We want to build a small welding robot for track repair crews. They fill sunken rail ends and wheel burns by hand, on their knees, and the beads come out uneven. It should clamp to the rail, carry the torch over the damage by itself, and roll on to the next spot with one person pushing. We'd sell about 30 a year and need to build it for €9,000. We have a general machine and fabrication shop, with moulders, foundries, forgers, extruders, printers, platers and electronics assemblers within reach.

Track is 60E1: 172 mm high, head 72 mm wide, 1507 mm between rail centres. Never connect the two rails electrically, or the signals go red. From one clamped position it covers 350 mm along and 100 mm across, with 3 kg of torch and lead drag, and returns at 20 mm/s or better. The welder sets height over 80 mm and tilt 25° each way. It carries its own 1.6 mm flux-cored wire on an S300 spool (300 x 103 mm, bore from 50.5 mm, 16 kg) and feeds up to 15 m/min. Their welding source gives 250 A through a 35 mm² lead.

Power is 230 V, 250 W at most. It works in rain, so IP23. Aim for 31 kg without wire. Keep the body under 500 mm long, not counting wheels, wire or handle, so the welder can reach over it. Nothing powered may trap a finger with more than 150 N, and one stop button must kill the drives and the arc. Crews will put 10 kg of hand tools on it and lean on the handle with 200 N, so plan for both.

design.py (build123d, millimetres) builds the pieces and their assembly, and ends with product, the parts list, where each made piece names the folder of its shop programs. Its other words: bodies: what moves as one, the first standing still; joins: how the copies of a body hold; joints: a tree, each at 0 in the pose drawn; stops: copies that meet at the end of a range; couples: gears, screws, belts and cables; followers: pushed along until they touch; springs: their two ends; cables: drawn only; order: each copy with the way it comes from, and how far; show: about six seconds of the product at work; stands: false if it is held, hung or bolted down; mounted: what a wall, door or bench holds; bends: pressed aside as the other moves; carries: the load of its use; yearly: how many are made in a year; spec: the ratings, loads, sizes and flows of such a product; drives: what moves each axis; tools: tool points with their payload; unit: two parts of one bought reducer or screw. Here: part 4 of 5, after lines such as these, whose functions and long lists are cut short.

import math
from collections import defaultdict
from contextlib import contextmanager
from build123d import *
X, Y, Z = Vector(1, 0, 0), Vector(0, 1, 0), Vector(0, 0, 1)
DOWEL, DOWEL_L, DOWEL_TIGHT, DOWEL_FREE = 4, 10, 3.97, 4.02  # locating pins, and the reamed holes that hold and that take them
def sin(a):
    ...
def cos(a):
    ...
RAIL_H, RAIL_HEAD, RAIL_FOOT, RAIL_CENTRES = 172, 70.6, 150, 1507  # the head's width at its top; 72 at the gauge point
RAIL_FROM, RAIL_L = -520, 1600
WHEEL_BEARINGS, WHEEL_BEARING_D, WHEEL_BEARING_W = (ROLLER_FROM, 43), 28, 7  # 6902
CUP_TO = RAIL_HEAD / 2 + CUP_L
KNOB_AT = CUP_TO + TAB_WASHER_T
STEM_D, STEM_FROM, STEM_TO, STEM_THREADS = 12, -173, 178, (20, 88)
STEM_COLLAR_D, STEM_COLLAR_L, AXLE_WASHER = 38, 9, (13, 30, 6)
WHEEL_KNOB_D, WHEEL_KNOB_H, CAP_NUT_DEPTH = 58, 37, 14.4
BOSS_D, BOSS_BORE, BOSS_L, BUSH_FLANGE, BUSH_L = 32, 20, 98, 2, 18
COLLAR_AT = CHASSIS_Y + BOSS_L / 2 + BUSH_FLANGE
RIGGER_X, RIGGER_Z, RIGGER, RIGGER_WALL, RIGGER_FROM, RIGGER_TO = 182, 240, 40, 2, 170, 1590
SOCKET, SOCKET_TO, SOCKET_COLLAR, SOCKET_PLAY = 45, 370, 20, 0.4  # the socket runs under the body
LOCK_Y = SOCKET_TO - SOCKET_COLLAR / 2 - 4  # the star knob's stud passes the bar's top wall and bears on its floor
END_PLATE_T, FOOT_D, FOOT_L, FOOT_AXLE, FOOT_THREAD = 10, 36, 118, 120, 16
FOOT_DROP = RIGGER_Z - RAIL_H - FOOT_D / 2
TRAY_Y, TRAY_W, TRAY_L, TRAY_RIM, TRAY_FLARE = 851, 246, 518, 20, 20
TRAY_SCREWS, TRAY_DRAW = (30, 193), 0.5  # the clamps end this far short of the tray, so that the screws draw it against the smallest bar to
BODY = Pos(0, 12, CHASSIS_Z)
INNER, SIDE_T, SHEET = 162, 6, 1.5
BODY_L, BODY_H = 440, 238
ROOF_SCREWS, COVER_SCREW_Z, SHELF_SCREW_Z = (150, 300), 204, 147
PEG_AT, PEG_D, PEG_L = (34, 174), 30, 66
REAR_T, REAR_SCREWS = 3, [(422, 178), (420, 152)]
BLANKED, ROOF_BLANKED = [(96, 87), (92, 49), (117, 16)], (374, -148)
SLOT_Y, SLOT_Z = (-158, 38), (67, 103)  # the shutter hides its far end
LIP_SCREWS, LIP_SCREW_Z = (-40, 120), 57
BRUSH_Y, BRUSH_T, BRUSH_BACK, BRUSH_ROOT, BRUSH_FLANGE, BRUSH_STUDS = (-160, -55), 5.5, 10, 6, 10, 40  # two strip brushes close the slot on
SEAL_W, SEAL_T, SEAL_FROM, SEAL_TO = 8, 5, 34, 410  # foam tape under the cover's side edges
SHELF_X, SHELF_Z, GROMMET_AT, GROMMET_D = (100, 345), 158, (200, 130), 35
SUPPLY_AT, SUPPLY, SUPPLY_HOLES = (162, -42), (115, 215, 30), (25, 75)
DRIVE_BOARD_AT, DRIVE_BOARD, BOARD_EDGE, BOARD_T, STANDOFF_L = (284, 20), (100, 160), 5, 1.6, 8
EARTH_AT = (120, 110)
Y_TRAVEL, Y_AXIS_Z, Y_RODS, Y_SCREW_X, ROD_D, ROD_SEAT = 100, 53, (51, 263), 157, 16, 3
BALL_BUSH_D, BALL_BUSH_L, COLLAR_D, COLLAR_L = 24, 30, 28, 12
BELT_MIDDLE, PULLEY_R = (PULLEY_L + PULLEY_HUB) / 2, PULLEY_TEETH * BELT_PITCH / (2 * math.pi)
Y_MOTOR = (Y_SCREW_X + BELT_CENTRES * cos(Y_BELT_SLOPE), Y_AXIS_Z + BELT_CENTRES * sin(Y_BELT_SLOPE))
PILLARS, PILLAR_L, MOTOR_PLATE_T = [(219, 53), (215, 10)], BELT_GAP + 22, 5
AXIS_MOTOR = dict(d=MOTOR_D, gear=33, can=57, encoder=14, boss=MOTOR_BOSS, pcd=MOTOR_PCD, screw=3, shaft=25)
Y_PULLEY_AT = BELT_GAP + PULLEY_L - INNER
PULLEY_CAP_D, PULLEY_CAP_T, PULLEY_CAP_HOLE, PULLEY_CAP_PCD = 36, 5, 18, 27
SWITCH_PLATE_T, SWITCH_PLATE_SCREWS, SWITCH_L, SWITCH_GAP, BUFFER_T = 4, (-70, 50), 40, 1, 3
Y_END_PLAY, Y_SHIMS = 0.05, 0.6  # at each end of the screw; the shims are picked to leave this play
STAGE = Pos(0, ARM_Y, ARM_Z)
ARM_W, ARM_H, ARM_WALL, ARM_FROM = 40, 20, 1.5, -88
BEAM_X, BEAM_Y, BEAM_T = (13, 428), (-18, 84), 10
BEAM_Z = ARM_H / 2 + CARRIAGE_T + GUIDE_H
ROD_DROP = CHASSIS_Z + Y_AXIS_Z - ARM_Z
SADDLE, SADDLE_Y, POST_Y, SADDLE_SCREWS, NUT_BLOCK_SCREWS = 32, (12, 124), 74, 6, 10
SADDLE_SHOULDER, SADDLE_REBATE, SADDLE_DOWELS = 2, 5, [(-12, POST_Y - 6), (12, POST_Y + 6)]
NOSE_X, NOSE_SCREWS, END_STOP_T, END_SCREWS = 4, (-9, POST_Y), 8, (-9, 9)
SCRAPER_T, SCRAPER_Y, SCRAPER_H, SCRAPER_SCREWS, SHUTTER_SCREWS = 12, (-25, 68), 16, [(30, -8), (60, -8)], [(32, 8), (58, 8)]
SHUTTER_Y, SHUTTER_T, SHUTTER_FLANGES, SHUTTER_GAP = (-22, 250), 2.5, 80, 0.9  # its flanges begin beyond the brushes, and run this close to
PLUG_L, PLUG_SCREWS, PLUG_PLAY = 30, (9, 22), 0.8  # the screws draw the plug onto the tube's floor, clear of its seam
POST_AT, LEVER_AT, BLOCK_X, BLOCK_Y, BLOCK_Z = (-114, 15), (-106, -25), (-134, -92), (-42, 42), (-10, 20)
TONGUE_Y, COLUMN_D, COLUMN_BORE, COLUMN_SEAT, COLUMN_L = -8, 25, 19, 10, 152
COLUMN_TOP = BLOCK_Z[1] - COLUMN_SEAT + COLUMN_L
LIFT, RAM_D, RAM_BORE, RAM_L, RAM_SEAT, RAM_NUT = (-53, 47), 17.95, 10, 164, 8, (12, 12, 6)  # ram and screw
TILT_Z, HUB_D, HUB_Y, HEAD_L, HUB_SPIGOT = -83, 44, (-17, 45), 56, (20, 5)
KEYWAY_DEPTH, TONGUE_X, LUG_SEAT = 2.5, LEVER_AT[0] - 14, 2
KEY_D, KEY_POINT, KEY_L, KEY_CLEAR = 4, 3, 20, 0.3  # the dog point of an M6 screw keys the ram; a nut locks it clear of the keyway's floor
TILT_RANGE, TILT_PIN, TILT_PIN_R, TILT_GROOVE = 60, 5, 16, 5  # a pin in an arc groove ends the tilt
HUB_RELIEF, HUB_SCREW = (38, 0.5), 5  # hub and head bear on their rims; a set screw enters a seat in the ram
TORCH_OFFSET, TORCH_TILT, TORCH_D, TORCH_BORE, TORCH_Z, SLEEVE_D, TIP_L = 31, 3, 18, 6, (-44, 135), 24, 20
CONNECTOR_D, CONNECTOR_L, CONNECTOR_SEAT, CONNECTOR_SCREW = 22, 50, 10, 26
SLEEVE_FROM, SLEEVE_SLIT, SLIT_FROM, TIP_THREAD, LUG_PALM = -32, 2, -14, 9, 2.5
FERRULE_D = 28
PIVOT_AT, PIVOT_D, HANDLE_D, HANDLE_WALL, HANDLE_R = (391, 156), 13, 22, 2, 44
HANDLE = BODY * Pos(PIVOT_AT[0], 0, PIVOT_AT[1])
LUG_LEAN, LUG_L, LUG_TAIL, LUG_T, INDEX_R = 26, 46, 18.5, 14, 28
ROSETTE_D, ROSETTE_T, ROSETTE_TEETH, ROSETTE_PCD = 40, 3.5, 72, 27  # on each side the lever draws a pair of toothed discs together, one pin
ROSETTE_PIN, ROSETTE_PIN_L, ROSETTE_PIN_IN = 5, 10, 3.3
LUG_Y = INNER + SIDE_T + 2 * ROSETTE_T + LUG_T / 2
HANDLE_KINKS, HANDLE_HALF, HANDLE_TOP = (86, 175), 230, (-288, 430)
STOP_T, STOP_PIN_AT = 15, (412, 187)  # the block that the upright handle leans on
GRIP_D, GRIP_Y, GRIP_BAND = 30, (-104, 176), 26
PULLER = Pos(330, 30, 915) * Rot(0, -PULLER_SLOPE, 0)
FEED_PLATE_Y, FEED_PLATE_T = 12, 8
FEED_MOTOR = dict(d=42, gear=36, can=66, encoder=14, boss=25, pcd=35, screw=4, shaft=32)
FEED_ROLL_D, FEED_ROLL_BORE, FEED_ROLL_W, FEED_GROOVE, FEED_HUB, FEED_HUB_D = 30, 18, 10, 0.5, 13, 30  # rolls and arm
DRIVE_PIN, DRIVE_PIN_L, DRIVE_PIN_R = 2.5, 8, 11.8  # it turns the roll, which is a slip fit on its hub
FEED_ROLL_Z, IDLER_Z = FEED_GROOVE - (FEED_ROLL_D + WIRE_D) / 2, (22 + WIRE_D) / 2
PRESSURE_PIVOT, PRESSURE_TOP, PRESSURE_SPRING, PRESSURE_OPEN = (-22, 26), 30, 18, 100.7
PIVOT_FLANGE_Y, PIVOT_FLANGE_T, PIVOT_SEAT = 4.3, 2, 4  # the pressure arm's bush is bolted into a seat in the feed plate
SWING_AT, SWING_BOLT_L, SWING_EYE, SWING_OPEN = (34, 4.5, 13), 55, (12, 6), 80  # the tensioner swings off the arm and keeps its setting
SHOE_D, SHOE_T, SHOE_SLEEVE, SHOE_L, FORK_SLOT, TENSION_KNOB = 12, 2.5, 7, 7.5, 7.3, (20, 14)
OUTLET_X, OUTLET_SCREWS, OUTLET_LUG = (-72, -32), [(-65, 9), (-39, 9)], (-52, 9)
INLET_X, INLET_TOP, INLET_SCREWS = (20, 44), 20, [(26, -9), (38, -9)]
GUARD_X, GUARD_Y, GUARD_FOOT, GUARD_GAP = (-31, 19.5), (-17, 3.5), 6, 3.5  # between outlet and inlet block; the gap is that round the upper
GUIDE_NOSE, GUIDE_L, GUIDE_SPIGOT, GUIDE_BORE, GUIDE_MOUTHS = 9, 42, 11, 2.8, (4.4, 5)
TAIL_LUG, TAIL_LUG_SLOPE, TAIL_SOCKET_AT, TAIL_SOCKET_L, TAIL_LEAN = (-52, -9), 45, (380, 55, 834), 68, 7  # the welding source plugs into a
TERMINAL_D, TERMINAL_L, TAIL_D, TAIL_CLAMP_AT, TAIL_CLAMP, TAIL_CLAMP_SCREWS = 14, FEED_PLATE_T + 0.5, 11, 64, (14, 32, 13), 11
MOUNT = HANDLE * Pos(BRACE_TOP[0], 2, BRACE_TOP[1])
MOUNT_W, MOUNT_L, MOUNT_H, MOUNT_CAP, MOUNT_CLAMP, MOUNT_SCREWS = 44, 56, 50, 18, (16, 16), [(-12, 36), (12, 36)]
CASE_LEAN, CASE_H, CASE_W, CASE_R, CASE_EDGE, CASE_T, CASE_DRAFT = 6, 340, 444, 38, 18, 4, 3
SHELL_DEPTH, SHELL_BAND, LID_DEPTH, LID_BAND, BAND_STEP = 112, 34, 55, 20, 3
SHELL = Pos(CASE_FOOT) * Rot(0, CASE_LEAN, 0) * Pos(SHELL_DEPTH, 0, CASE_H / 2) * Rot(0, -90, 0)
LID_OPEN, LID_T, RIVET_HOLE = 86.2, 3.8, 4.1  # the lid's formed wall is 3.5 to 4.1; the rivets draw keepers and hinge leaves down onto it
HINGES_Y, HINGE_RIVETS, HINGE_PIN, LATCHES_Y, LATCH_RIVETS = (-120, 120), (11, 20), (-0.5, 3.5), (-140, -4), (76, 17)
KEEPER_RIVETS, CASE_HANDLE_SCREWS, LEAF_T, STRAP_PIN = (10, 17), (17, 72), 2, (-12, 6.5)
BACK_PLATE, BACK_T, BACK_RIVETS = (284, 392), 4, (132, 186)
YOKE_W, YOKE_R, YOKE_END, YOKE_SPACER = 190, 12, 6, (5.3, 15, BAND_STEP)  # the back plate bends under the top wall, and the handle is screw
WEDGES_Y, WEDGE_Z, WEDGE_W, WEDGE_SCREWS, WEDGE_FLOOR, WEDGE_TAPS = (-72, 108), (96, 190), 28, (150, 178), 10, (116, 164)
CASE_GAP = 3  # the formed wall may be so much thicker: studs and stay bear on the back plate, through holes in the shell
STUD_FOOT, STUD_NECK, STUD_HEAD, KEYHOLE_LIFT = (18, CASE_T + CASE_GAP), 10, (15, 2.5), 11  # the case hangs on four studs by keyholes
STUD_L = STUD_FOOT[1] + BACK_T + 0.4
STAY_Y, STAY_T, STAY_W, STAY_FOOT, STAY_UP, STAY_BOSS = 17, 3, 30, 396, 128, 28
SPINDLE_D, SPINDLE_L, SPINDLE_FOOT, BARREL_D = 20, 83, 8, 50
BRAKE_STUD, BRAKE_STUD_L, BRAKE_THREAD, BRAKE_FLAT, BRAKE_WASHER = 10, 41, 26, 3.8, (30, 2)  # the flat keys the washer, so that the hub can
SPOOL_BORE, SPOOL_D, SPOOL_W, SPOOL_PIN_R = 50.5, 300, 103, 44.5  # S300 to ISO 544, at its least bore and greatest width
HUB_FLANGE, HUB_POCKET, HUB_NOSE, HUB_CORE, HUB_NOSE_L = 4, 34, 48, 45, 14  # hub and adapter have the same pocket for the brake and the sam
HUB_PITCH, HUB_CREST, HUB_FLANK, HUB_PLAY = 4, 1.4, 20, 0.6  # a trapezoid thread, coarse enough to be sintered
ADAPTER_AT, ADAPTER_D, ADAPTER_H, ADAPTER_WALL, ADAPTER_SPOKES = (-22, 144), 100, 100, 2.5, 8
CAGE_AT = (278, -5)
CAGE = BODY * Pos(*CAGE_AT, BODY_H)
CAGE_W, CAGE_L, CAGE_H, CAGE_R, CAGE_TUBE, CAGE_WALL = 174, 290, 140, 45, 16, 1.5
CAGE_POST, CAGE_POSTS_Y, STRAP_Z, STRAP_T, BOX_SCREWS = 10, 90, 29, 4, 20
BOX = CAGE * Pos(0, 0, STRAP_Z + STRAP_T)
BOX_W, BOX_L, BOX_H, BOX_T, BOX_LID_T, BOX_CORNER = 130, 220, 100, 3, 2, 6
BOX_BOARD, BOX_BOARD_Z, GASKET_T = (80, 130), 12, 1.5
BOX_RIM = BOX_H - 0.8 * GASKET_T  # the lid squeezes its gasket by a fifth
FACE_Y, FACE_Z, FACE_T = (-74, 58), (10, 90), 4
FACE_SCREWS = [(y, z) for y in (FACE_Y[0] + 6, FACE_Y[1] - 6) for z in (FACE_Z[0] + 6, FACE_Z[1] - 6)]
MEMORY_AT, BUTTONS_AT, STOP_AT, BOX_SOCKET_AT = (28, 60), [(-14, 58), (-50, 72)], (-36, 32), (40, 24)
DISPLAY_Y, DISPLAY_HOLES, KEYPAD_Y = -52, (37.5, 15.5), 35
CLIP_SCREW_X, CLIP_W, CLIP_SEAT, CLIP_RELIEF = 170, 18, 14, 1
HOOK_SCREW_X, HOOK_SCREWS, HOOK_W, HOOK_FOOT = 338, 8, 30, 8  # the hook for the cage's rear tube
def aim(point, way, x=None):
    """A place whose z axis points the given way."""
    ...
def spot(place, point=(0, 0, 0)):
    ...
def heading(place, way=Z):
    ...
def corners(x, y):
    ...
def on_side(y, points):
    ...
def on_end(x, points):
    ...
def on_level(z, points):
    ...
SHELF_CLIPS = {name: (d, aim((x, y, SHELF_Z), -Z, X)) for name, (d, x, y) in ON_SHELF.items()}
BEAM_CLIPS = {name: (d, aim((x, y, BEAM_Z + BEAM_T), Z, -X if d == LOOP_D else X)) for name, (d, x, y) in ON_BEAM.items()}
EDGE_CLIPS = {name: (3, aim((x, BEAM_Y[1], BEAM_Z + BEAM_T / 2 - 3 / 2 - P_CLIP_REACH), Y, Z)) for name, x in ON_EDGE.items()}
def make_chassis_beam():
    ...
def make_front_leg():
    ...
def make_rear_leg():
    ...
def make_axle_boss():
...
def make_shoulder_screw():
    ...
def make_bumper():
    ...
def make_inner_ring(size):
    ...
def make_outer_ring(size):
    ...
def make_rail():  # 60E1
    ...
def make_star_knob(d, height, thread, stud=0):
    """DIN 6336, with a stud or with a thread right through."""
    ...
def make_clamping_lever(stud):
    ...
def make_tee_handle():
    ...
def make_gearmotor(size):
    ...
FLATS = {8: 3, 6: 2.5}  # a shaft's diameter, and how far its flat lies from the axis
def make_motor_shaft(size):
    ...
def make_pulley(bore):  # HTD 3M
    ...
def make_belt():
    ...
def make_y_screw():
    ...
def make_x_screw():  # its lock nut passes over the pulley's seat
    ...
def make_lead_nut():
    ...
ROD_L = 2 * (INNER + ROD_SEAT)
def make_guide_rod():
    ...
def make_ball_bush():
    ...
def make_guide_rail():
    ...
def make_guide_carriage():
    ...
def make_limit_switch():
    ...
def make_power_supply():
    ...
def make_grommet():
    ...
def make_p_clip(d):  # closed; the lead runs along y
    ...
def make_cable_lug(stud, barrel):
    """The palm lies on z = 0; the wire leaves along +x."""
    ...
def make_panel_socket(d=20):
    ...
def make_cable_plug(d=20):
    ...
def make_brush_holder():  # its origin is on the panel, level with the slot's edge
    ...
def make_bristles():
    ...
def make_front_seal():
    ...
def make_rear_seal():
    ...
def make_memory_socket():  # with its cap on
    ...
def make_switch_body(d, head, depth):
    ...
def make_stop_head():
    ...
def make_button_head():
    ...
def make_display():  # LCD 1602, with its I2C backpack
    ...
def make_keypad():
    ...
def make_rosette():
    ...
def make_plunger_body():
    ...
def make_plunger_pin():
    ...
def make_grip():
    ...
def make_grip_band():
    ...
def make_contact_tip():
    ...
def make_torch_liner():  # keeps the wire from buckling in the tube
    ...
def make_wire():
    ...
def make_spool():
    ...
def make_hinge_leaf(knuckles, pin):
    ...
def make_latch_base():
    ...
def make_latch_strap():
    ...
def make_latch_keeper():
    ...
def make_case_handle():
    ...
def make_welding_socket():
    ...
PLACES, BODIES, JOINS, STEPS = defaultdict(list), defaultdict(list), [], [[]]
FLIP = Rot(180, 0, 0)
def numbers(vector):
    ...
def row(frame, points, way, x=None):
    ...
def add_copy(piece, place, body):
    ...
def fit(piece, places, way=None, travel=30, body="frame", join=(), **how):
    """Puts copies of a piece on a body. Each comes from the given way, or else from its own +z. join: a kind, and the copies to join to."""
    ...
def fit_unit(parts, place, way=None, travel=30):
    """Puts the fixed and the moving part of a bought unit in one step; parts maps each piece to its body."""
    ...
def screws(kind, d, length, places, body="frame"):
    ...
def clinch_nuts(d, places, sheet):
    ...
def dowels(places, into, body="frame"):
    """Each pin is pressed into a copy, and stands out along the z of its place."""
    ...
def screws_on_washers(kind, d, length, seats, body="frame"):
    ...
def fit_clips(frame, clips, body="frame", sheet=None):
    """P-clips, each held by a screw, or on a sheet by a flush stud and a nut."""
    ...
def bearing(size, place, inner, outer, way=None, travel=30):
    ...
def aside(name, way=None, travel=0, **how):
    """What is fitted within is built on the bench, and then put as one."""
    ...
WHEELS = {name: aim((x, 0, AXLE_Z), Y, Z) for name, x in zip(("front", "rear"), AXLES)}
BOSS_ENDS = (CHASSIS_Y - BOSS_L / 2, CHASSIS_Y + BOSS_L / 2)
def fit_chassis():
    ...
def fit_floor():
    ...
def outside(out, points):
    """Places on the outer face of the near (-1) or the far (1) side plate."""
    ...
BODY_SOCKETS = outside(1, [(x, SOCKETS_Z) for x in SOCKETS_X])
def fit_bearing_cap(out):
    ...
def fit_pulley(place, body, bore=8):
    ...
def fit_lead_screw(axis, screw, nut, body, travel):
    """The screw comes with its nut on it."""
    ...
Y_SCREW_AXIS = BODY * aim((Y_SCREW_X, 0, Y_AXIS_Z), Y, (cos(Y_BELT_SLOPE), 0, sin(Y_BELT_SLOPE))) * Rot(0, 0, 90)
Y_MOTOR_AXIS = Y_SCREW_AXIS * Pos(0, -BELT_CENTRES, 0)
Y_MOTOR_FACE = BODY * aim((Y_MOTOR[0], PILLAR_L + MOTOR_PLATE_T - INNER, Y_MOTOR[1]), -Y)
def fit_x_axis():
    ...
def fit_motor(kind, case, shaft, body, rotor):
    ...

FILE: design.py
def fit_y_carriage():
    stage = "Y stage"
    for x in Y_RODS:
        with aside(f"saddle at {x}", -Z, 60):
            saddle = fit("Saddle", STAGE * Pos(x, 0, 0), body=stage)
            for y in (SADDLE_Y[1] - SADDLE_SHOULDER - BALL_BUSH_L, SADDLE_Y[0]):  # with retaining compound: one down to the shoulder, one flush
                fit("Ball bush", STAGE * aim((x, y, ROD_DROP), Y), -Y, 115, stage, ("glue", saddle))
            dowels(row(STAGE * Pos(x, 0, 0), on_level(BEAM_Z - DOWEL_L / 2, SADDLE_DOWELS), Z), saddle, stage)
    fit("Nut block", STAGE * Pos(Y_SCREW_X, 0, 0), -Z, 60, stage)
    screws("Cap", 5, 16, row(STAGE, on_level(BEAM_Z + BEAM_T - 5.4, BEAM_BOLTS[0]), Z), stage)
    for clips in (BEAM_CLIPS, EDGE_CLIPS):
        fit_clips(STAGE, clips, stage)
    fit_lead_screw("Y", Y_SCREW_AXIS, STAGE * aim((Y_SCREW_X, POST_Y + 10, ROD_DROP), Y), stage, 220)
    fit_pulley(Y_SCREW_AXIS * Pos(0, 0, Y_PULLEY_AT) * FLIP, "Y screw")


def fit_y_stop(out):
    seat = BODY * aim((Y_RODS[0], Y_STOPS[out > 0], Y_AXIS_Z), Y * out, -X)
    with aside(f"Y stop {out:+}", Y, 320):
        collar = fit("Collar", seat * Pos(0, 0, BUFFER_T))
        fit("Buffer ring", seat, Y * -out, 10, join=("glue", collar))
    fit("Set screw M5x6", seat * aim((ROD_D / 2 + 6, 0, BUFFER_T + COLLAR_L / 2), X), travel=10)


def fit_axes():
    rod_ends = [(x, Y_AXIS_Z) for x in Y_RODS]
    fit("Near plate", BODY * Pos(0, -INNER, 0), -Y)
    screws("Button", 5, 16, outside(-1, BAR_ENDS))
    screws("Button", 5, 6, outside(-1, BLANKED))
    fit("Motor pillar", row(BODY, on_side(-INNER, PILLARS), Y))
    screws("Button", 5, 16, outside(-1, PILLARS))
    with aside("Y drive", Y, 60):
        fit("Motor plate", BODY * Pos(0, PILLAR_L - INNER, 0))
        fit_motor("Axis", Y_MOTOR_FACE, Y_MOTOR_AXIS * Pos(0, 0, PILLAR_L + MOTOR_PLATE_T - INNER) * FLIP, "frame", "Y motor")
        screws("Cap", 3, 10, row(BODY, on_side(PILLAR_L - INNER, Y_MOTOR_SCREWS), -Y))
        fit_pulley(Y_MOTOR_AXIS * Pos(0, 0, Y_PULLEY_AT) * FLIP, "Y motor")
    fit("Guide rod", row(BODY, on_side(-ROD_L / 2, rod_ends), Y))
    screws("Button", 5, 12, outside(-1, rod_ends))
    fit_y_stop(-1)
    with aside("stage", Y, 340):
        fit_x_axis()
        fit_y_carriage()
    # the belt passes round the screw's end in the bearing cap's hole, lies in the gap, and goes over the flanges with the motor slid toward the screw;
    # the motor is then drawn back and screwed down
    fit("Belt", Y_SCREW_AXIS * Pos(0, 0, Y_PULLEY_AT - BELT_MIDDLE) * Rot(0, 0, -90), in_place="wound")
    screws_on_washers("Cap", 5, 16, row(BODY, on_side(PILLAR_L + MOTOR_PLATE_T - INNER, PILLARS), Y))
    fit_bearing_cap(-1)
    fit_y_stop(1)
    with aside("far plate", Y, 30):
        far = fit("Far plate", BODY * Pos(0, INNER, 0), Y)
        fit("Index cover", HANDLE * aim((0, INNER, 0), -Y, X), join=("glue", far))  # bedded in silicone
    screws("Button", 5, 16, outside(1, BAR_ENDS))
    screws("Button", 5, 12, outside(1, rod_ends))
    fit_bearing_cap(1)
    fit("Pulley cap", outside(-1, [Y_MOTOR]))
    screws("Button", 3, 10, [place * Pos(0, 0, PULLEY_CAP_T) for place in outside(-1, PULLEY_CAP_SCREWS)])
    for piece, seat in zip(("Mains inlet", "Panel socket", "Puller socket", "Welder socket"), BODY_SOCKETS):
        fit(piece, seat)


SHELF_TOP = SHELF_Z + SHEET
DRIVE_BOARD_SEAT = BODY * Pos(*DRIVE_BOARD_AT, SHELF_Z + STANDOFF_L)


def fit_shelf_and_walls():
    with aside("shelf", Z, 120):
        shelf = fit("Shelf", BODY)
        for out in (-1, 1):
            clinch_nuts(5, row(BODY, [(x, out * (INNER - SHEET), SHELF_SCREW_Z) for x in ROOF_SCREWS], Y * -out), shelf)
        fit("Standoff M3x8", row(BODY, on_level(SHELF_Z, DRIVE_BOARD_POSTS), Z), -Z, 12, join=("press", shelf))
        fit("Grommet", BODY * Pos(*GROMMET_AT, SHELF_Z), travel=10, join=("snap", shelf))
        fit_clips(BODY, SHELF_CLIPS, sheet=shelf)
        fit("Power supply", BODY * Pos(*SUPPLY_AT, SHELF_TOP))
        screws("Button", 4, 6, row(BODY, on_level(SHELF_Z, SUPPLY_SCREWS), -Z))
        screws("Button", 4, 10, BODY * aim((*EARTH_AT, SHELF_Z), -Z))
        fit("Earth lug", BODY * Pos(*EARTH_AT, SHELF_TOP) * Rot(0, 0, -90))
        fit("Lock nut M4", BODY * Pos(*EARTH_AT, SHELF_TOP + 1))
        fit("Drive board", DRIVE_BOARD_SEAT)
        screws("Button", 3, 6, row(DRIVE_BOARD_SEAT, on_level(BOARD_T, DRIVE_BOARD_HOLES), Z))
    with aside("rear wall", X, 70):
        wall = fit("Rear wall", BODY)
        clinch_nuts(5, row(BODY, on_end(BODY_L - REAR_T, WEDGE_BOLTS), -X), wall)
        fit("Blind nut", BODY * STAY_SEAT * Pos(0, 0, -SHEET - REAR_T) * FLIP, travel=5, join=("press", wall))
        for out in (-1, 1):
            clinch_nuts(5, row(BODY, on_side(out * (INNER - REAR_T), REAR_SCREWS), Y * -out), wall)
    with aside("front panel", -X, 150):
        panel = fit("Front panel", BODY)
        fit("Clinch stud M3x8", row(BODY, on_end(SHEET, BRUSH_BOLTS), -X), X, 12, join=("press", panel))
        for out in (-1, 1):
            clinch_nuts(6, row(BODY, on_side(out * (INNER - SHEET), [PEG_AT]), Y * -out), panel)
        fit("Slot wiper", BODY * Pos(0, 0, SLOT_Z[1] + SHUTTER_T), -X, join=("glue", panel))
    for out in (-1, 1):
        screws("Countersunk", 5, 12, outside(out, SHEET_SCREWS[:2]))
    screws("Button", 5, 12, outside(-1, REAR_SCREWS))
    screws("Button", 4, 8, row(BODY, [(0, y, LIP_SCREW_Z) for y in LIP_SCREWS], -X))
    peg = outside(-1, [PEG_AT])[0]
    fit("Rest peg", peg)
    screws("Cap", 6, 80, peg * Pos(0, 0, PEG_L))
    screws("Button", 6, 12, outside(1, [PEG_AT]))
    for angle in (0, 180):
        holder = add_copy("Brush holder", BODY * Pos(0, sum(BRUSH_Y) / 2, SLOT_MID) * Rot(angle, 0, 0) * Pos(0, 0, SLOT_HALF), "frame")
        bristles = add_copy("Bristles", BODY * Pos(-BRUSH_T / 2, 0, SLOT_MID) * Rot(0, angle, 0), "frame")
        STEPS[-1].append({"put": [holder, bristles], "from": numbers(-X), "travel": 20})
        JOINS.append([bristles, holder, "crimp"])
    fit("Lock nut M3", row(BODY, on_end(-SHEET, BRUSH_BOLTS), -X), travel=10)
    fit("Shutter", STAGE, -X, body="Y stage")
    screws("Button", 3, 10, row(STAGE, on_end(NOSE_X - SCRAPER_T - SHUTTER_T, SHUTTER_SCREWS), -X), "Y stage")


def fit_wheels():
    for name, axle in WHEELS.items():
        def at(y):
            return axle * Pos(0, 0, y)

        wheel = f"{name} wheel"
        fit("Insulating bush", [at(BOSS_ENDS[0])], -Y)
        fit("Insulating bush", [at(BOSS_ENDS[1]) * FLIP], Y)
        with aside(f"{name} stem", Y, 130):
            fit("Wheel stem", at(STEM_FROM))
            collar = fit("Stem collar", at(COLLAR_AT), -Y, 135)
            fit("Thrust washer", at(COLLAR_AT + STEM_COLLAR_L), travel=225, join=("glue", collar))
        fit("Axle washer", at(BOSS_ENDS[0] - BUSH_FLANGE) * FLIP)
        fit("Cap nut M12", at(BOSS_ENDS[0] - BUSH_FLANGE - AXLE_WASHER[2]) * FLIP)
        with aside(wheel, Y, 230):
            fit("Wheel roller", axle, body=wheel)
            for y, way in zip(WHEEL_BEARINGS, (-Y, Y)):
                bearing("6902", at(y), "frame", wheel, way, 50)
        fit("Wheel spring", at(WHEEL_BEARINGS[1] + WHEEL_BEARING_W), travel=140)
        fit("Wheel cup", at(RAIL_HEAD / 2), travel=150, body=f"{name} cup")
        fit("Tab washer", at(CUP_TO), travel=85, body=f"{name} washer")
        fit("Wheel knob", at(KNOB_AT), travel=85, body=f"{name} knob")
        fit("Cap nut M12", at(STEM_TO - CAP_NUT_DEPTH))  # tightened onto the stem's end


FEED_AXIS = PULLER * aim((0, 0, FEED_ROLL_Z), -Y, Z)
IDLER_AXIS = PULLER * aim((0, 0, IDLER_Z), -Y)
PRESSURE_AXIS = PULLER * aim((PRESSURE_PIVOT[0], 0, PRESSURE_PIVOT[1]), -Y)
SWING = PULLER * Pos(SWING_AT)
SHOE = SWING * Pos(0, 0, PRESSURE_TOP - SWING_AT[2])
PRESSURE_SEAT = SHOE * Pos(0, 0, SHOE_T)
PULLER_LUG = PULLER * aim((OUTLET_LUG[0], -18, OUTLET_LUG[1]), -Y, (-1, 0, 0))
TAIL = PULLER * aim((TAIL_LUG[0], FEED_PLATE_Y + TERMINAL_L, TAIL_LUG[1]), Y, TAIL_WAY)
TAIL_SOCKET = aim(TAIL_SOCKET_AT, (sin(TAIL_LEAN), 0, -cos(TAIL_LEAN)))
INDEX_SEAT = HANDLE * aim(along_lug(INDEX_R, LUG_Y + LUG_T / 2), Y)


def fit_handle():
    pin, sides = f"Dowel {ROSETTE_PIN}x{ROSETTE_PIN_L}", ((-1, "Near plate-1", X), (1, "Far plate-1", -X - Z))
    for out, plate_name, _ in sides:
        fit(pin, [place * Pos(0, 0, ROSETTE_PIN_IN - ROSETTE_PIN_L) for place in outside(out, PLATE_PINS)], travel=15, join=("press", plate_name))
        seat = outside(out, [PIVOT_AT])[0]
        pair = [add_copy("Fixed rosette", seat, "frame"), add_copy("Handle rosette", aim(spot(seat, Z * ROSETTE_T), Y * out, along_lug(1, 0)), "handle")]
        STEPS[-1].append({"put": pair, "from": numbers(Y * out), "travel": 15})
    with aside("handle", Z, 150):
        loop = fit("Handle loop", HANDLE, body="handle")
        fit("Handle brace", HANDLE, (0.7, 0, 0.7), 40, "handle", ("weld", loop))
        fit("Handle lug", [HANDLE * Pos(0, y, 0) * Rot(0, -LUG_LEAN, 0) for y in (-LUG_Y, LUG_Y)], -along_lug(1, 0), 20, "handle", ("weld", loop))
        top = HANDLE * aim((HANDLE_TOP[0], GRIP_Y[0], HANDLE_TOP[1]), Y)
        grip = fit("Grip", top, body="handle", join=("glue", loop), in_place="wound")
        fit("Grip band", top, body="handle", join=("clamp", grip), in_place="wound")
    for k, (out, plate_name, arm) in enumerate(sides, 1):
        fit("Pivot bush", HANDLE * aim((0, out * INNER, 0), Y * out), join=("press", plate_name), path=[[0, -out * 35, 0], [-26, 0, 0], [0, 0, 80]])
        start = out * (LUG_Y - LUG_T / 2 - ROSETTE_PIN_IN)
        fit(pin, row(HANDLE, [along_lug(r * ROSETTE_PCD / 2, start) for r in (-1, 1)], Y * out), travel=20, body="handle", join=("press", f"Handle lug-{k}"))
        seat = HANDLE * aim((0, out * (LUG_Y + LUG_T / 2), 0), Y * out, arm)
        fit("Washer M8", seat)
        fit("Clamping lever M8x25", seat * Pos(0, 0, 1.6))
    stop = fit("Handle stop", BODY * Pos(0, INNER + SIDE_T, 0), X, 45)
    screws("Button", 5, 30, [place * Pos(0, 0, STOP_T) for place in outside(1, REAR_SCREWS)])
    fit("Dowel 8x20", BODY * aim((STOP_PIN_AT[0], INNER, STOP_PIN_AT[1]), Y), join=("press", "Far plate-1", stop))
    fit_unit({"Index plunger": "handle", "Index pin": "index pin"}, INDEX_SEAT)


def fit_welding_lug(seat, length, body):
    fit("Welding lug", seat, body=body)
    fit("Washer M6", seat * Pos(0, 0, LUG_PALM), body=body)
    fit("Spring washer M6", seat * Pos(0, 0, LUG_PALM + WASHERS[6][2]), body=body)
    screws("Cap", 6, length, seat * Pos(0, 0, LUG_PALM + WASHERS[6][2] + 0.5), body)


def fit_puller():
    fit("Puller mount", MOUNT, body="handle")
    fit("Mount cap", MOUNT, -Z, body="handle")
    screws("Cap", 5, 30, row(MOUNT, on_level(-MOUNT_CAP, MOUNT_BOLTS), -Z), "handle")
    back = FEED_PLATE_Y + FEED_PLATE_T
    with aside("wire puller", Y, 80):
        fit("Feed plate", PULLER, body="handle")
        fit_motor("Feed", PULLER * aim((0, back, FEED_ROLL_Z), -Y), FEED_AXIS * Pos(0, 0, -back), "handle", "wire feed")
        screws("Countersunk", 4, 14, row(PULLER, on_side(FEED_PLATE_Y, FEED_MOTOR_SCREWS), -Y), "handle")
        with aside("feed roll", -Y, 30):
            hub = fit("Roll hub", FEED_AXIS, body="wire feed")
            fit("Dowel 2.5x8", FEED_AXIS * Pos(-DRIVE_PIN_R, 0, (FEED_ROLL_W - DRIVE_PIN_L) / 2), Y, 15, "wire feed", ("press", hub))
            fit("Feed roll", FEED_AXIS, Y, 15, "wire feed", ("glue", hub))  # retaining compound, which leaves the hub's bore as it is reamed
        fit("Set screw M4x10", FEED_AXIS * aim((FLATS[8] + 10, 0, (FEED_ROLL_W / 2 + FEED_HUB) / 2), X), travel=14, body="wire feed")
        for piece, out in (("Outlet", -1), ("Inlet", 1)):
            with aside(f"{piece} guide", -Y, 40):
                block = fit(f"{piece} block", PULLER, body="handle")
                way = heading(PULLER, X * out)
                fit("Wire guide", PULLER * aim((out * GUIDE_NOSE, 0, 0), X * out), -way, 40, "handle", ("press", block))
                if out < 0:
                    fit("Outlet nipple", PULLER * aim((OUTLET_X[0], 0, 0), -X), way, 20, "handle", ("press", block))
                else:
                    fit("Swing bolt", SWING, body="tensioner")
                    fit("Dowel 5x20", PULLER * aim((SWING_AT[0], -8, SWING_AT[2]), Y), -Y, 25, "handle", ("press", block))
        screws("Cap", 5, 16, row(PULLER, on_side(back, OUTLET_SCREWS), Y), "handle")
        screws("Cap", 5, 20, row(PULLER, on_side(back, INLET_SCREWS), Y), "handle")
        with aside("pressure arm", path=[numbers(heading(PULLER, (0, 0, 45)))]):
            arm = fit("Pressure arm", PULLER, body="pressure arm")
            bearing("608", IDLER_AXIS * Pos(0, 0, -3.5), "pressure arm", "idler")
            fit("Roll pin", IDLER_AXIS * Pos(0, 0, 3.5), body="pressure arm", join=("press", arm))
        fit("Arm bush", PRESSURE_AXIS * Pos(0, 0, -PIVOT_FLANGE_Y), body="handle")
        screws("Cap", 5, 25, PRESSURE_AXIS * Pos(0, 0, PIVOT_FLANGE_T - PIVOT_FLANGE_Y), "handle")
        fit("Washer M5", PRESSURE_AXIS * Pos(0, 0, -back) * FLIP, body="handle")
        fit("Lock nut M5", PRESSURE_AXIS * Pos(0, 0, -back - WASHERS[5][2]) * FLIP, body="handle")
        fit("Tension shoe", SHOE, travel=55, body="shoe")
        fit("Pressure spring", PRESSURE_SEAT, travel=45, body="tensioner")
        fit("Washer M5", PRESSURE_SEAT * Pos(0, 0, PRESSURE_SPRING), body="tensioner")
        fit("Tension knob", PRESSURE_SEAT * Pos(0, 0, PRESSURE_SPRING + WASHERS[5][2]), body="tensioner")
        fit("Roll guard", PULLER, -Y, 40, "handle")
        screws("Button", 5, 12, row(PULLER, on_side(-8 - GUARD_FOOT, INLET_SCREWS), -Y), "handle")
        fit_welding_lug(PULLER_LUG, 16, "handle")
        fit("Terminal sleeve", TAIL * Pos(0, 0, -TERMINAL_L), body="handle")
        fit_welding_lug(TAIL, 25, "handle")
        fit("Tail clamp", PULLER * TAIL_CLAMP_SEAT, body="handle")
        screws("Cap", 4, 20, row(PULLER * TAIL_CLAMP_SEAT, on_level(TAIL_CLAMP[2], TAIL_CLAMP_BOLTS), Z), "handle")
    screws("Cap", 5, 20, row(MOUNT, on_side(MOUNT_L / 2 + FEED_PLATE_T, MOUNT_SCREWS), Y), "handle")
    fit("Welding socket", TAIL_SOCKET, Y, body="tail")
    fit("Wire", PULLER, heading(PULLER, X), 150, "handle")


LID_AXIS = aim(spot(SHELL * case_wall(-1, 0), (HINGE_PIN[0], 0, HINGE_PIN[1])), Y)
RIM_GAP = 2 * (-HINGE_PIN[0] * cos(CASE_DRAFT) - HINGE_PIN[1] * sin(CASE_DRAFT))
LID = LID_AXIS * Rot(0, 0, LID_OPEN) * LID_AXIS.inverse() * SHELL * Pos(0, 0, -RIM_GAP) * FLIP
SPINDLE = SHELL * Pos(0, 0, SHELL_DEPTH - CASE_T - BACK_T) * FLIP
LATCHES = [SHELL * case_wall(1, y, BAND_STEP) * Pos(LATCH_RIVETS[0], 0, 0) for y in LATCHES_Y]
ADAPTER = LID * Pos(*ADAPTER_AT, LID_DEPTH - CASE_T) * FLIP


def rivets(frame, seats, fitting, wall, body="frame"):
    """Two rivets hold each copy of a fitting to a wall of the case."""
    for seat in seats:
        place = frame * seat * Pos(0, 0, LEAF_T)
        nearest = min(range(len(PLACES[fitting])), key=lambda k: (spot(PLACES[fitting][k]) - spot(place)).length)
        fit("Rivet 4x6", place, travel=12, body=body, join=("stake", f"{fitting}-{nearest + 1}", wall))

def fit_case():
    fit("Case wedge", [BODY * Pos(0, y, 0) for y in WEDGES_Y], X)
    screws("Cap", 5, 16, row(BODY, on_end(BODY_L + WEDGE_FLOOR, WEDGE_BOLTS), X))
    studs = [BODY * seat for seat in CASE_BOLTS]
    fit("Case stud", studs)
    screws("Button", 6, 25, [stud * Pos(0, 0, STUD_L + STUD_HEAD[1]) for stud in studs])
    with aside("case", path=[numbers(heading(SHELL, X) * KEYHOLE_LIFT), numbers(heading(SPINDLE) * 100)]):
        shell = fit("Case shell", SHELL)
        fit("Back plate", SHELL * Pos(0, 0, SHELL_DEPTH - CASE_T), heading(SPINDLE), 120)
        fit("Rivet 6x8", row(SHELL, on_level(SHELL_DEPTH, corners(*BACK_RIVETS)), Z), travel=15)
        fit("Gland M16", SHELL * GLAND_SEAT)
        fit("Gland nut", SHELL * GLAND_SEAT * Pos(0, 0, -CASE_T) * FLIP, travel=15)
        boss = BODY * STAY_HEAD * Pos(0, 0, -CASE_T - CASE_GAP)
        fit("Stay boss", boss)
        fit("Case stay", BODY, -heading(SPINDLE))
        screws_on_washers("Button", 5, 25, [BODY * STAY_HEAD * Pos(0, 0, STAY_T)])
        fit("Lock nut M5", boss * Pos(0, 0, -BACK_T) * FLIP)
        fit("Spool spindle", SPINDLE)
        screws_on_washers("Cap", 10, 25, [SHELL * Pos(0, 0, SHELL_DEPTH - CASE_T)])
        for k, latch in enumerate(LATCHES, 1):
            fit_unit({"Latch": "frame", "Latch strap": f"latch {k}"}, latch)
        rivets(SHELL, wall_seats(1, LATCHES_Y, LATCH_RIVETS, BAND_STEP), "Latch", shell)
        fit("Case handle", SHELL * case_wall(1, 0) * Pos(CASE_HANDLE_SCREWS[0], 0, 0))
        under = [SHELL * seat * Pos(0, 0, -CASE_T) * FLIP for seat in wall_seats(1, [0], CASE_HANDLE_SCREWS)]
        fit("Yoke spacer", under, heading(under[0], -X), 30)
        screws_on_washers("Cap", 5, 20, [seat * Pos(0, 0, BAND_STEP + BACK_T) for seat in under])
        for y in HINGES_Y:
            leaf = SHELL * case_wall(-1, y)
            STEPS[-1].append({"put": [add_copy("Fixed leaf", leaf, "frame"), add_copy("Lid leaf", LID * case_wall(-1, -y), "lid")], "from": numbers(heading(leaf)), "travel": 30})
        rivets(SHELL, wall_seats(-1, HINGES_Y, HINGE_RIVETS), "Fixed leaf", shell)
        with aside("lid", X, 60):
            lid = fit("Case lid", LID, body="lid")
            fit("Latch keeper", [LID * case_wall(1, y) * Pos(KEEPER_RIVETS[0], 0, 0) for y in KEEPERS_Y], body="lid")
            rivets(LID, wall_seats(1, KEEPERS_Y, KEEPER_RIVETS), "Latch keeper", lid, "lid")
        rivets(LID, wall_seats(-1, HINGES_Y, HINGE_RIVETS), "Lid leaf", lid, "lid")
    fit("Stay screw", BODY * STAY_SEAT * Pos(0, 0, STAY_T), travel=18)
    hub = SPINDLE * Pos(0, 0, SPINDLE_FOOT)
    brake = hub * Pos(0, 0, HUB_FLOOR + BRAKE_WASHER[1])
    fit("Spool hub", hub, travel=125, body="spool")
    fit("Brake washer", hub * Pos(0, 0, HUB_FLOOR), travel=55)
    fit("Brake spring", brake, travel=55)
    fit("Washer M10", brake * Pos(0, 0, BRAKE_SPRING["fitted_length"]))
    fit("Lock nut M10", brake * Pos(0, 0, BRAKE_SPRING["fitted_length"] + WASHERS[10][2]))
    fit("Wire spool", hub * Pos(0, 0, HUB_FLANGE), travel=150, body="spool")
    fit("Spool keeper", hub * Pos(0, 0, HUB_FLANGE + SPOOL_W), body="spool", path=[numbers(heading(hub) * 20)], lead=HUB_PITCH, at=numbers(spot(hub)))
    fit("Coil adapter", ADAPTER, travel=60, body="coil adapter")


def fit_cover():
    with aside("cover", Z, 60):
        cover = fit("Cover", BODY)
        fit("Blind nut", [BODY * seat * Pos(0, 0, -SHEET) * FLIP for seat in ROOF_NUTS], travel=5, join=("press", cover))
        for out in (-1, 1):
            clinch_nuts(5, row(BODY, [(x, out * (INNER - SHEET), COVER_SCREW_Z) for x in ROOF_SCREWS], Y * -out), cover)
            for seal in ("Front seal", "Rear seal"):  # each is squeezed sideways against the plate
                fit(seal, BODY * Pos(0, out * (INNER - SEAL_W / 2), 0), Y * -out, 15, join=("glue", cover))
    for out in (-1, 1):
        screws("Countersunk", 5, 12, outside(out, SHEET_SCREWS[2:]))
    screws("Button", 5, 8, BODY * SPARE_SEAT)
    fit("Cage hook", BODY * Pos(0, CAGE_AT[1], 0))
    screws("Button", 5, 16, [BODY * seat * Pos(0, 0, HOOK_FOOT) for seat in HOOK_SEATS])


POST = STAGE * Pos(*POST_AT, 0)
TILT_AXIS = STAGE * aim((POST_AT[0], HUB_Y[1], TILT_Z), Y, Z)
TILT_KNOB = TILT_AXIS * Pos(0, 0, HUB_Y[0] - HUB_Y[1] - WASHERS[8][2]) * FLIP
HEAD = TILT_AXIS * Rot(0, 0, TORCH_TILT)
TORCH = HEAD * aim((0, 0, TORCH_OFFSET), X, Z)
CONNECTOR = TORCH * Pos(0, 0, TORCH_Z[1] - CONNECTOR_SEAT)
TORCH_LUG = CONNECTOR * aim((0, CONNECTOR_D / 2 - LUG_SEAT, CONNECTOR_SCREW), Y, Z)


def fit_torch():
    fit("Arm end", STAGE, -X, 40, "arm")
    screws("Button", 5, 10, row(STAGE, [(ARM_FROM + x, 0, -ARM_H / 2) for x in PLUG_SCREWS], -Z), "arm")
    block = fit("Post block", STAGE, body="arm")
    fit("Washer M8", STAGE * Pos(*LEVER_AT, BLOCK_Z[1]), body="arm")
    fit("Clamping lever M8x30", STAGE * Pos(*LEVER_AT, BLOCK_Z[1] + 1.6), travel=35, body="arm")
    with aside("ram", Z, 110):
        ram = fit("Ram", POST * Pos(0, 0, RAM_FROM), body="ram")
        fit("Ram nut", POST * Pos(0, 0, RAM_FROM + RAM_L), body="ram", join=("press", ram))
    fit("Key screw", POST * aim((KEYWAY_DEPTH - KEY_CLEAR - RAM_D / 2 - KEY_L, 0, 0), -X), body="arm")
    fit("Thin nut M6", STAGE * aim((BLOCK_X[0], POST_AT[1], 0), -X), body="arm")
    column = fit("Column", POST * Pos(0, 0, COLUMN_TOP - COLUMN_L), travel=100, body="arm", join=("glue", block))
    fit("Set screw M5x8", POST * aim((-COLUMN_D / 2 - 8, 0, BLOCK_Z[1] - COLUMN_SEAT / 2), -X), body="arm")
    top = POST * Pos(0, 0, COLUMN_TOP)
    with aside("lift screw", Z, 140):
        stud = fit("Stud M8x160", top * Pos(0, 0, 28.1), body="lift screw")
        fit("Lock nut M8", top * Pos(0, 0, -6.1) * FLIP, Z, 45, "lift screw")
        fit("Column cap", top, body="arm", join=("glue", column))
        fit("Tee handle", top * Pos(0, 0, 4.1), body="lift screw", join=("glue", stud))  # high-strength threadlocker, so that it drives both ways
    hub = TILT_AXIS * Pos(0, 0, HUB_Y[0] - HUB_Y[1])
    fit("Tilt hub", hub, -Z, body="ram")
    fit("Set screw M4x10", hub * aim((RAM_SEAT + HUB_SCREW, KEYWAY_DEPTH - RAM_D / 2 - 10, POST_AT[1] - HUB_Y[0]), -Y), travel=14, body="ram")
    with aside("torch", Y, 20):
        head = fit("Torch head", HEAD, body="torch")
        fit("Dowel 5x12", HEAD * Pos(-TILT_PIN_R, 0, -4), -Y, 12, "torch", ("press", head))
        with aside("torch tube", heading(TORCH), 100):
            tube_name = fit("Torch tube", TORCH, body="torch")
            fit("Torch connector", CONNECTOR, body="torch", join=("solder", tube_name))  # silver solder
            sleeve = fit("Torch sleeve", TORCH, -heading(TORCH), 80, "torch", ("press", tube_name))
            fit("Torch ferrule", TORCH, -heading(TORCH), 80, "torch", ("press", sleeve))
            fit("Torch liner", TORCH * Pos(0, 0, TORCH_Z[0] + TIP_THREAD), -heading(TORCH), 185, "torch")
            fit("Contact tip", TORCH * Pos(0, 0, TORCH_Z[0]), -heading(TORCH), body="torch")
        fit("Clamping lever M8x16", HEAD * Pos(0, 0, TORCH_OFFSET + FERRULE_D / 2 + 16) * Rot(0, 0, -150), body="torch")
        fit_welding_lug(TORCH_LUG, 10, "torch")
    fit("Washer M8", hub * FLIP, body="ram")
    fit("Star knob M8x70", TILT_KNOB, travel=75, body="tilt knob")


FACE = BOX * Pos(-BOX_W / 2, 0, 0)
STOP_SEAT, *BUTTON_SEATS = row(FACE, on_end(-FACE_T, [STOP_AT, *BUTTONS_AT]), -X)
BOX_SOCKET = BOX * aim((BOX_SOCKET_AT[0], -BOX_L / 2, BOX_SOCKET_AT[1]), -Y)
CONTROL_BOARD_SEAT = BOX * Pos(0, 0, BOX_BOARD_Z)
DISPLAY = BOX * Pos(0, DISPLAY_Y, BOX_H + BOX_LID_T - 10)


def fit_cage():
    low = CAGE * Pos(0, 0, CAGE_TUBE / 2)
    halves = [fit("Cage half", low), fit("Cage half", low * Rot(0, 0, 180), X, join=("weld", "Cage half-1"))]
    posts = [fit("Cage post", low * Pos(x, y, POST_IN), join=("weld", halves[x > 0])) for x, y in corners(CAGE_W / 2, CAGE_POSTS_Y)]
    for k, y in enumerate((-CAGE_POSTS_Y, CAGE_POSTS_Y)):
        fit("Cage strap", CAGE * Pos(0, y, STRAP_Z), travel=130, join=("weld", *posts[k::2]))
    high = low * Pos(0, 0, CAGE_H) * FLIP
    first = fit("Cage half", high, Z, join=("weld", *posts[:2]))
    fit("Cage half", high * Rot(0, 0, 180), Z, join=("weld", first, *posts[2:]))


def fit_control_box():
    with aside("control box", path=[[-14, 0, 0], [0, 0, 60]]):
        fit_cage()
        box = fit("Control box", BOX, travel=130)
        fit("Tapping screw 2.9x13", row(BOX, on_level(-STRAP_T, corners(BOX_SCREWS, CAGE_POSTS_Y)), -Z), travel=18)
        fit("Control board", CONTROL_BOARD_SEAT, travel=120)
        fit("Tapping screw 2.9x9.5", row(CONTROL_BOARD_SEAT, on_level(BOARD_T, BOX_BOARD_HOLES), Z), travel=15)
        with aside("socket plate", -X, 50):
            fit("Socket plate", FACE, join=("glue", box))  # bedded in silicone
            fit("Memory socket", row(FACE, on_end(-FACE_T, [MEMORY_AT]), -X))
            fit_unit({"Stop switch": "frame", "Stop button": "stop button"}, STOP_SEAT, travel=35)
            for k, seat in enumerate(BUTTON_SEATS, 1):
                fit_unit({"Push switch": "frame", "Push button": f"button {k}"}, seat)
        fit("Tapping screw 2.9x13", row(FACE, on_end(-FACE_T, FACE_SCREWS), -X), travel=18)
        fit("Panel socket", BOX_SOCKET)
        fit("Socket nut", BOX_SOCKET * Pos(0, 0, -BOX_T) * FLIP, travel=20)
        fit("Lid gasket", BOX * Pos(0, 0, BOX_RIM), travel=40, join=("glue", box))
        lid = BOX * Pos(0, 0, BOX_H)
        with aside("box lid", Z, 40):
            lid_name = fit("Box lid", lid)
            fit("Standoff M2.5x10", row(lid, on_level(BOX_LID_T, DISPLAY_POSTS), -Z), Z, 15, join=("press", lid_name))
            fit("Display", DISPLAY, -Z, join=("glue", lid_name))  # sealed to the window with silicone
            screws("Cap", 2.5, 6, row(DISPLAY, on_level(-BOARD_T, corners(*DISPLAY_HOLES)), -Z))
            fit("Keypad", lid * Pos(0, KEYPAD_Y, BOX_LID_T), join=("glue", lid_name))
        fit("Tapping screw 2.9x9.5", row(lid, on_level(BOX_LID_T, LID_SCREWS), Z), travel=15)
    clips = [BODY * seat for seat in CLIP_SEATS]
    fit("Cage clip", clips, path=[[0, 0, 4], [-40, 0, 0]])
    fit("Thumb screw", [clip * Pos(0, 0, CLIP_SEAT) for clip in clips], travel=22)
    fit("Cable plug", [BOX_SOCKET, BODY_SOCKETS[1]], travel=20)
    fit("Puller plug", BODY_SOCKETS[2], travel=20)


FOOT_AXIS = aim((RIGGER_X, RIGGER_TO, RIGGER_Z - FOOT_DROP), -Y)


def fit_outrigger():
    with aside("outrigger", Y, SOCKET_TO - RIGGER_FROM + 10):
        bar = fit("Outrigger", Pos(RIGGER_X, RIGGER_FROM, RIGGER_Z))
        fit("Outrigger end", Pos(RIGGER_X, RIGGER_TO, RIGGER_Z), Y, join=("weld", bar))
        fit("Outrigger roller", FOOT_AXIS * Pos(0, 0, (FOOT_AXLE - FOOT_L) / 2), -Z, body="outrigger roller")
        fit("Shoulder screw", FOOT_AXIS, travel=FOOT_AXLE + 20)
        fit("Thin nut M10", FOOT_AXIS * Pos(0, 0, -END_PLATE_T) * FLIP)
        tray = Pos(RIGGER_X, TRAY_Y, RIGGER_Z + RIGGER / 2)
        fit("Tray", tray)
        fit("Tray clamp", [tray * Pos(0, y, -RIGGER - 8) for y in (-TRAY_SCREWS[1], TRAY_SCREWS[1])], -Z, 50)
        screws("Button", 5, 12, row(tray, on_level(SHEET, corners(*TRAY_SCREWS)), Z))
    fit("Star knob M8x60", Pos(RIGGER_X, LOCK_Y, RIGGER_Z - RIGGER / 2 + RIGGER_WALL + 60), travel=65)


BODIES["track"] = []
for stage_of_work in (fit_chassis, fit_floor, fit_axes, fit_shelf_and_walls, fit_wheels, fit_handle, fit_cover, fit_case, fit_torch, fit_puller, fit_control_box, fit_outrigger):
    stage_of_work()
fit("Rail", [Pos(RAIL_FROM, y, 0) for y in (0, RAIL_CENTRES)], -Z, 60, "track")


def copies(piece, shape):
    return [place * shape for place in PLACES[piece]]


if __name__ == "__main__":
    assembly = Compound(children=[
        *copies("Chassis beam", make_chassis_beam()),  # Chassis beam
        *copies("Front leg", make_front_leg()),  # Front leg
        *copies("Rear leg", make_rear_leg()),  # Rear leg
        *copies("Axle boss", make_axle_boss()),  # Axle boss
        *copies("Outrigger socket", make_outrigger_socket()),  # Outrigger socket
        *copies("Socket collar", make_socket_collar()),  # Socket collar
        *copies("Floor pan", make_floor_pan()),  # Floor pan
        *copies("Floor bar", make_floor_bar()),  # Floor bar
        *copies("Switch plate", make_switch_plate()),  # Switch plate
        *copies("Chassis spacer", make_chassis_spacer()),  # Chassis spacer
        *copies("Near plate", make_near_plate()),  # Near plate
        *copies("Motor pillar", make_motor_pillar()),  # Motor pillar
        *copies("Motor plate", make_motor_plate()),  # Motor plate
        *copies("Collar", make_collar()),  # Collar
        *copies("Buffer ring", make_buffer_ring()),  # Buffer ring
        *copies("Beam", make_beam()),  # Beam
        *copies("Carriage plate", make_carriage_plate()),  # Carriage plate
        *copies("Arm", make_arm()),  # Arm
        *copies("Arm block", make_arm_block()),  # Arm block
        *copies("Drive plate", make_drive_plate()),  # Drive plate
        *copies("Bearing retainer", make_bearing_retainer()),  # Bearing retainer
        *copies("Motor bracket", make_motor_bracket()),  # Motor bracket
        *copies("End stop", make_end_stop()),  # End stop
        *copies("Nose plate", make_nose_plate()),  # Nose plate
        *copies("Arm guide", make_arm_guide()),  # Arm guide
        *copies("Saddle", make_saddle()),  # Saddle
        *copies("Nut block", make_nut_block()),  # Nut block
        *copies("Bearing cap", make_bearing_cap()),  # Bearing cap
        *copies("Far plate", make_far_plate()),  # Far plate
        *copies("Index cover", make_index_cover()),  # Index cover
        *copies("Pulley cap", make_pulley_cap()),  # Pulley cap
        *copies("Shelf", make_shelf()),  # Shelf
        *copies("Drive board", make_drive_board()),  # Drive board
        *copies("Rear wall", make_rear_wall()),  # Rear wall
        *copies("Front panel", make_front_panel()),  # Front panel
        *copies("Slot wiper", make_slot_wiper()),  # Slot wiper
        *copies("Rest peg", make_rest_peg()),  # Rest peg
        *copies("Shutter", make_shutter()),  # Shutter
        *copies("Insulating bush", make_insulating_bush()),  # Insulating bush
        *copies("Wheel stem", make_wheel_stem()),  # Wheel stem
        *copies("Stem collar", make_stem_collar()),  # Stem collar
        *copies("Thrust washer", make_thrust_washer()),  # Thrust washer
        *copies("Wheel roller", make_wheel_roller()),  # Wheel roller
        *copies("Wheel spring", make_wheel_spring()),  # Wheel spring
        *copies("Wheel cup", make_wheel_cup()),  # Wheel cup
        *copies("Tab washer", make_tab_washer()),  # Tab washer
        *copies("Handle loop", make_handle_loop()),  # Handle loop
        *copies("Handle brace", make_handle_brace()),  # Handle brace
        *copies("Handle lug", make_handle_lug()),  # Handle lug
        *copies("Pivot bush", make_pivot_bush()),  # Pivot bush
        *copies("Handle stop", make_handle_stop()),  # Handle stop
        *copies("Cover", make_cover()),  # Cover
        *copies("Cage hook", make_cage_hook()),  # Cage hook
        *copies("Case wedge", make_case_wedge()),  # Case wedge
        *copies("Case stud", make_case_stud()),  # Case stud
        *copies("Case shell", make_case_shell()),  # Case shell
        *copies("Back plate", make_back_plate()),  # Back plate
        *copies("Stay boss", make_stay_boss()),  # Stay boss
        *copies("Case stay", make_case_stay()),  # Case stay
        *copies("Spool spindle", make_spool_spindle()),  # Spool spindle
        *copies("Case lid", make_case_lid()),  # Case lid
        *copies("Spool hub", make_spool_hub()),  # Spool hub
        *copies("Spool keeper", make_spool_keeper()),  # Spool keeper
        *copies("Brake washer", make_brake_washer()),  # Brake washer
        *copies("Brake spring", make_brake_spring()),  # Brake spring
        *copies("Coil adapter", make_coil_adapter()),  # Coil adapter
        *copies("Arm end", make_arm_end()),  # Arm end
        *copies("Post block", make_post_block()),  # Post block
        *copies("Ram", make_ram()),  # Ram
        *copies("Ram nut", make_ram_nut()),  # Ram nut
        *copies("Column", make_column()),  # Column
        *copies("Column cap", make_column_cap()),  # Column cap
        *copies("Tilt hub", make_tilt_hub()),  # Tilt hub
        *copies("Torch head", make_torch_head()),  # Torch head
        *copies("Torch tube", make_torch_tube()),  # Torch tube
        *copies("Torch connector", make_torch_connector()),  # Torch connector
        *copies("Torch sleeve", make_torch_sleeve()),  # Torch sleeve
        *copies("Torch ferrule", make_torch_ferrule()),  # Torch ferrule
        *copies("Puller mount", make_puller_mount()),  # Puller mount
        *copies("Mount cap", make_mount_cap()),  # Mount cap
        *copies("Feed plate", make_feed_plate()),  # Feed plate
        *copies("Roll hub", make_roll_hub()),  # Roll hub
        *copies("Feed roll", make_feed_roll()),  # Feed roll
        *copies("Outlet block", make_outlet_block()),  # Outlet block
        *copies("Wire guide", make_wire_guide()),  # Wire guide
        *copies("Outlet nipple", make_outlet_nipple()),  # Outlet nipple
        *copies("Inlet block", make_inlet_block()),  # Inlet block
        *copies("Roll guard", make_roll_guard()),  # Roll guard
        *copies("Pressure arm", make_pressure_arm()),  # Pressure arm
        *copies("Roll pin", make_roll_pin()),  # Roll pin
        *copies("Arm bush", make_arm_bush()),  # Arm bush
        *copies("Tension shoe", make_tension_shoe()),  # Tension shoe
        *copies("Pressure spring", make_pressure_spring()),  # Pressure spring
        *copies("Terminal sleeve", make_terminal_sleeve()),  # Terminal sleeve
        *copies("Tail clamp", make_tail_clamp()),  # Tail clamp
        *copies("Cage half", make_cage_half()),  # Cage half
        *copies("Cage post", make_cage_post()),  # Cage post
        *copies("Cage strap", make_cage_strap()),  # Cage strap
        *copies("Control box", make_control_box()),  # Control box
        *copies("Control board", make_control_board()),  # Control board
        *copies("Socket plate", make_socket_plate()),  # Socket plate
        *copies("Lid gasket", make_lid_gasket()),  # Lid gasket
        *copies("Box lid", make_box_lid()),  # Box lid
        *copies("Cage clip", make_cage_clip()),  # Cage clip
        *copies("Outrigger", make_outrigger()),  # Outrigger
        *copies("Outrigger end", make_outrigger_end()),  # Outrigger end
        *copies("Outrigger roller", make_outrigger_roller()),  # Outrigger roller
        *copies("Tray", make_tray()),  # Tray
        *copies("Tray clamp", make_tray_clamp()),  # Tray clamp
        *copies("Limit switch", make_limit_switch()),  # Limit switch
        *copies("Axis motor", make_gearmotor(AXIS_MOTOR)),  # Axis motor
        *copies("Axis motor shaft", make_motor_shaft(AXIS_MOTOR)),  # Axis motor shaft
        *copies("Pulley", make_pulley(8)),  # Pulley
        *copies("Guide rod", make_guide_rod()),  # Guide rod
        *copies("Guide rail", make_guide_rail()),  # Guide rail
        *copies("Guide carriage", make_guide_carriage()),  # Guide carriage
        *copies("X lead screw", make_x_screw()),  # X lead screw
        *copies("X lead nut", make_lead_nut()),  # X lead nut
        *copies("Shim ring", ring(8.05, 10.4, 2)),  # Shim ring
        *copies("X screw pulley", make_pulley(6)),  # X screw pulley
        *copies("Belt", make_belt()),  # Belt
        *copies("Ball bush", make_ball_bush()),  # Ball bush
        *copies("Y lead screw", make_y_screw()),  # Y lead screw
        *copies("Y lead nut", make_lead_nut()),  # Y lead nut
        *copies("Shim pack", ring(13, 18.9, Y_SHIMS)),  # Shim pack
        *copies("Mains inlet", make_panel_socket()),  # Mains inlet
        *copies("Panel socket", make_panel_socket()),  # Panel socket
        *copies("Puller socket", make_panel_socket(16)),  # Puller socket
        *copies("Welder socket", make_panel_socket()),  # Welder socket
        *copies("Grommet", make_grommet()),  # Grommet
        *copies("P-clip 3", make_p_clip(3)),  # P-clip 3
        *copies("P-clip 5", make_p_clip(5)),  # P-clip 5
        *copies("P-clip 8", make_p_clip(8)),  # P-clip 8
        *copies("P-clip 12", make_p_clip(12)),  # P-clip 12
        *copies("Power supply", make_power_supply()),  # Power supply
        *copies("Earth lug", make_cable_lug(4, 4)),  # Earth lug
        *copies("Brush holder", make_brush_holder()),  # Brush holder
        *copies("Bristles", make_bristles()),  # Bristles
        *copies("Axle washer", ring(*AXLE_WASHER)),  # Axle washer
        *copies("Wheel knob", make_star_knob(WHEEL_KNOB_D, WHEEL_KNOB_H, 12)),  # Wheel knob
        *copies("Grip", make_grip()),  # Grip
        *copies("Grip band", make_grip_band()),  # Grip band
        *copies("Fixed rosette", make_rosette()),  # Fixed rosette
        *copies("Handle rosette", make_rosette()),  # Handle rosette
        *copies("Clamping lever M8x25", make_clamping_lever(25)),  # Clamping lever M8x25
        *copies("Index plunger", make_plunger_body()),  # Index plunger
        *copies("Index pin", make_plunger_pin()),  # Index pin
        *copies("Blind nut", make_blind_nut()),  # Blind nut
        *copies("Front seal", make_front_seal()),  # Front seal
        *copies("Rear seal", make_rear_seal()),  # Rear seal
        *copies("Yoke spacer", ring(*YOKE_SPACER)),  # Yoke spacer
        *copies("Latch", make_latch_base()),  # Latch
        *copies("Latch strap", make_latch_strap()),  # Latch strap
        *copies("Case handle", make_case_handle()),  # Case handle
        *copies("Fixed leaf", make_hinge_leaf([(-30, -10.2), (10.2, 30)], pin=True)),  # Fixed leaf
        *copies("Lid leaf", make_hinge_leaf([(-10, 10)], pin=False)),  # Lid leaf
        *copies("Latch keeper", make_latch_keeper()),  # Latch keeper
        *copies("Stay screw", make_thumb_screw(12)),  # Stay screw
        *copies("Wire spool", make_spool()),  # Wire spool
        *copies("Clamping lever M8x30", make_clamping_lever(30)),  # Clamping lever M8x30
        *copies("Key screw", make_key_screw()),  # Key screw
        *copies("Tee handle", make_tee_handle()),  # Tee handle
        *copies("Torch liner", make_torch_liner()),  # Torch liner
        *copies("Contact tip", make_contact_tip()),  # Contact tip
        *copies("Clamping lever M8x16", make_clamping_lever(16)),  # Clamping lever M8x16
        *copies("Welding lug", make_cable_lug(6, 10)),  # Welding lug
        *copies("Star knob M8x70", make_star_knob(50, 34, 8, 70)),  # Star knob M8x70
        *copies("Feed motor", make_gearmotor(FEED_MOTOR)),  # Feed motor
        *copies("Feed motor shaft", make_motor_shaft(FEED_MOTOR)),  # Feed motor shaft
        *copies("Swing bolt", make_swing_bolt()),  # Swing bolt
        *copies("Tension knob", make_tension_knob()),  # Tension knob
        *copies("Welding socket", make_welding_socket()),  # Welding socket
        *copies("Wire", make_wire()),  # Wire
        *copies("Memory socket", make_memory_socket()),  # Memory socket
        *copies("Stop switch", make_switch_body(16, 20, 28)),  # Stop switch
        *copies("Stop button", make_stop_head()),  # Stop button
        *copies("Push switch", make_switch_body(12, 15, 20)),  # Push switch
        *copies("Push button", make_button_head()),  # Push button
        *copies("Socket nut", make_nut(20, 24, 4)),  # Socket nut
        *copies("Display", make_display()),  # Display
        *copies("Keypad", make_keypad()),  # Keypad
        *copies("Thumb screw", make_thumb_screw(20)),  # Thumb screw
        *copies("Cable plug", make_cable_plug()),  # Cable plug
        *copies("Puller plug", make_cable_plug(16)),  # Puller plug
        *copies("Shoulder screw", make_shoulder_screw()),  # Shoulder screw
        *copies("Star knob M8x60", make_star_knob(50, 34, 8, 60)),  # Star knob M8x60
        *copies("Rail", make_rail()),  # Rail
        *copies("Bearing 608 inner ring", make_inner_ring("608")),  # Bearing 608 inner ring
        *copies("Bearing 608 outer ring", make_outer_ring("608")),  # Bearing 608 outer ring
        *copies("Bearing 626 inner ring", make_inner_ring("626")),  # Bearing 626 inner ring
        *copies("Bearing 626 outer ring", make_outer_ring("626")),  # Bearing 626 outer ring
        *copies("Bearing 688 inner ring", make_inner_ring("688")),  # Bearing 688 inner ring
        *copies("Bearing 688 outer ring", make_outer_ring("688")),  # Bearing 688 outer ring
        *copies("Bearing 6902 inner ring", make_inner_ring("6902")),  # Bearing 6902 inner ring
        *copies("Bearing 6902 outer ring", make_outer_ring("6902")),  # Bearing 6902 outer ring
        *copies("Bumper 10x3", make_bumper()),  # Bumper 10x3
        *copies("Button screw M3x6", make_button_screw(3, 6)),  # Button screw M3x6

        *copies("Button screw M3x8", make_button_screw(3, 8)),  # Button screw M3x8
        *copies("Button screw M3x10", make_button_screw(3, 10)),  # Button screw M3x10
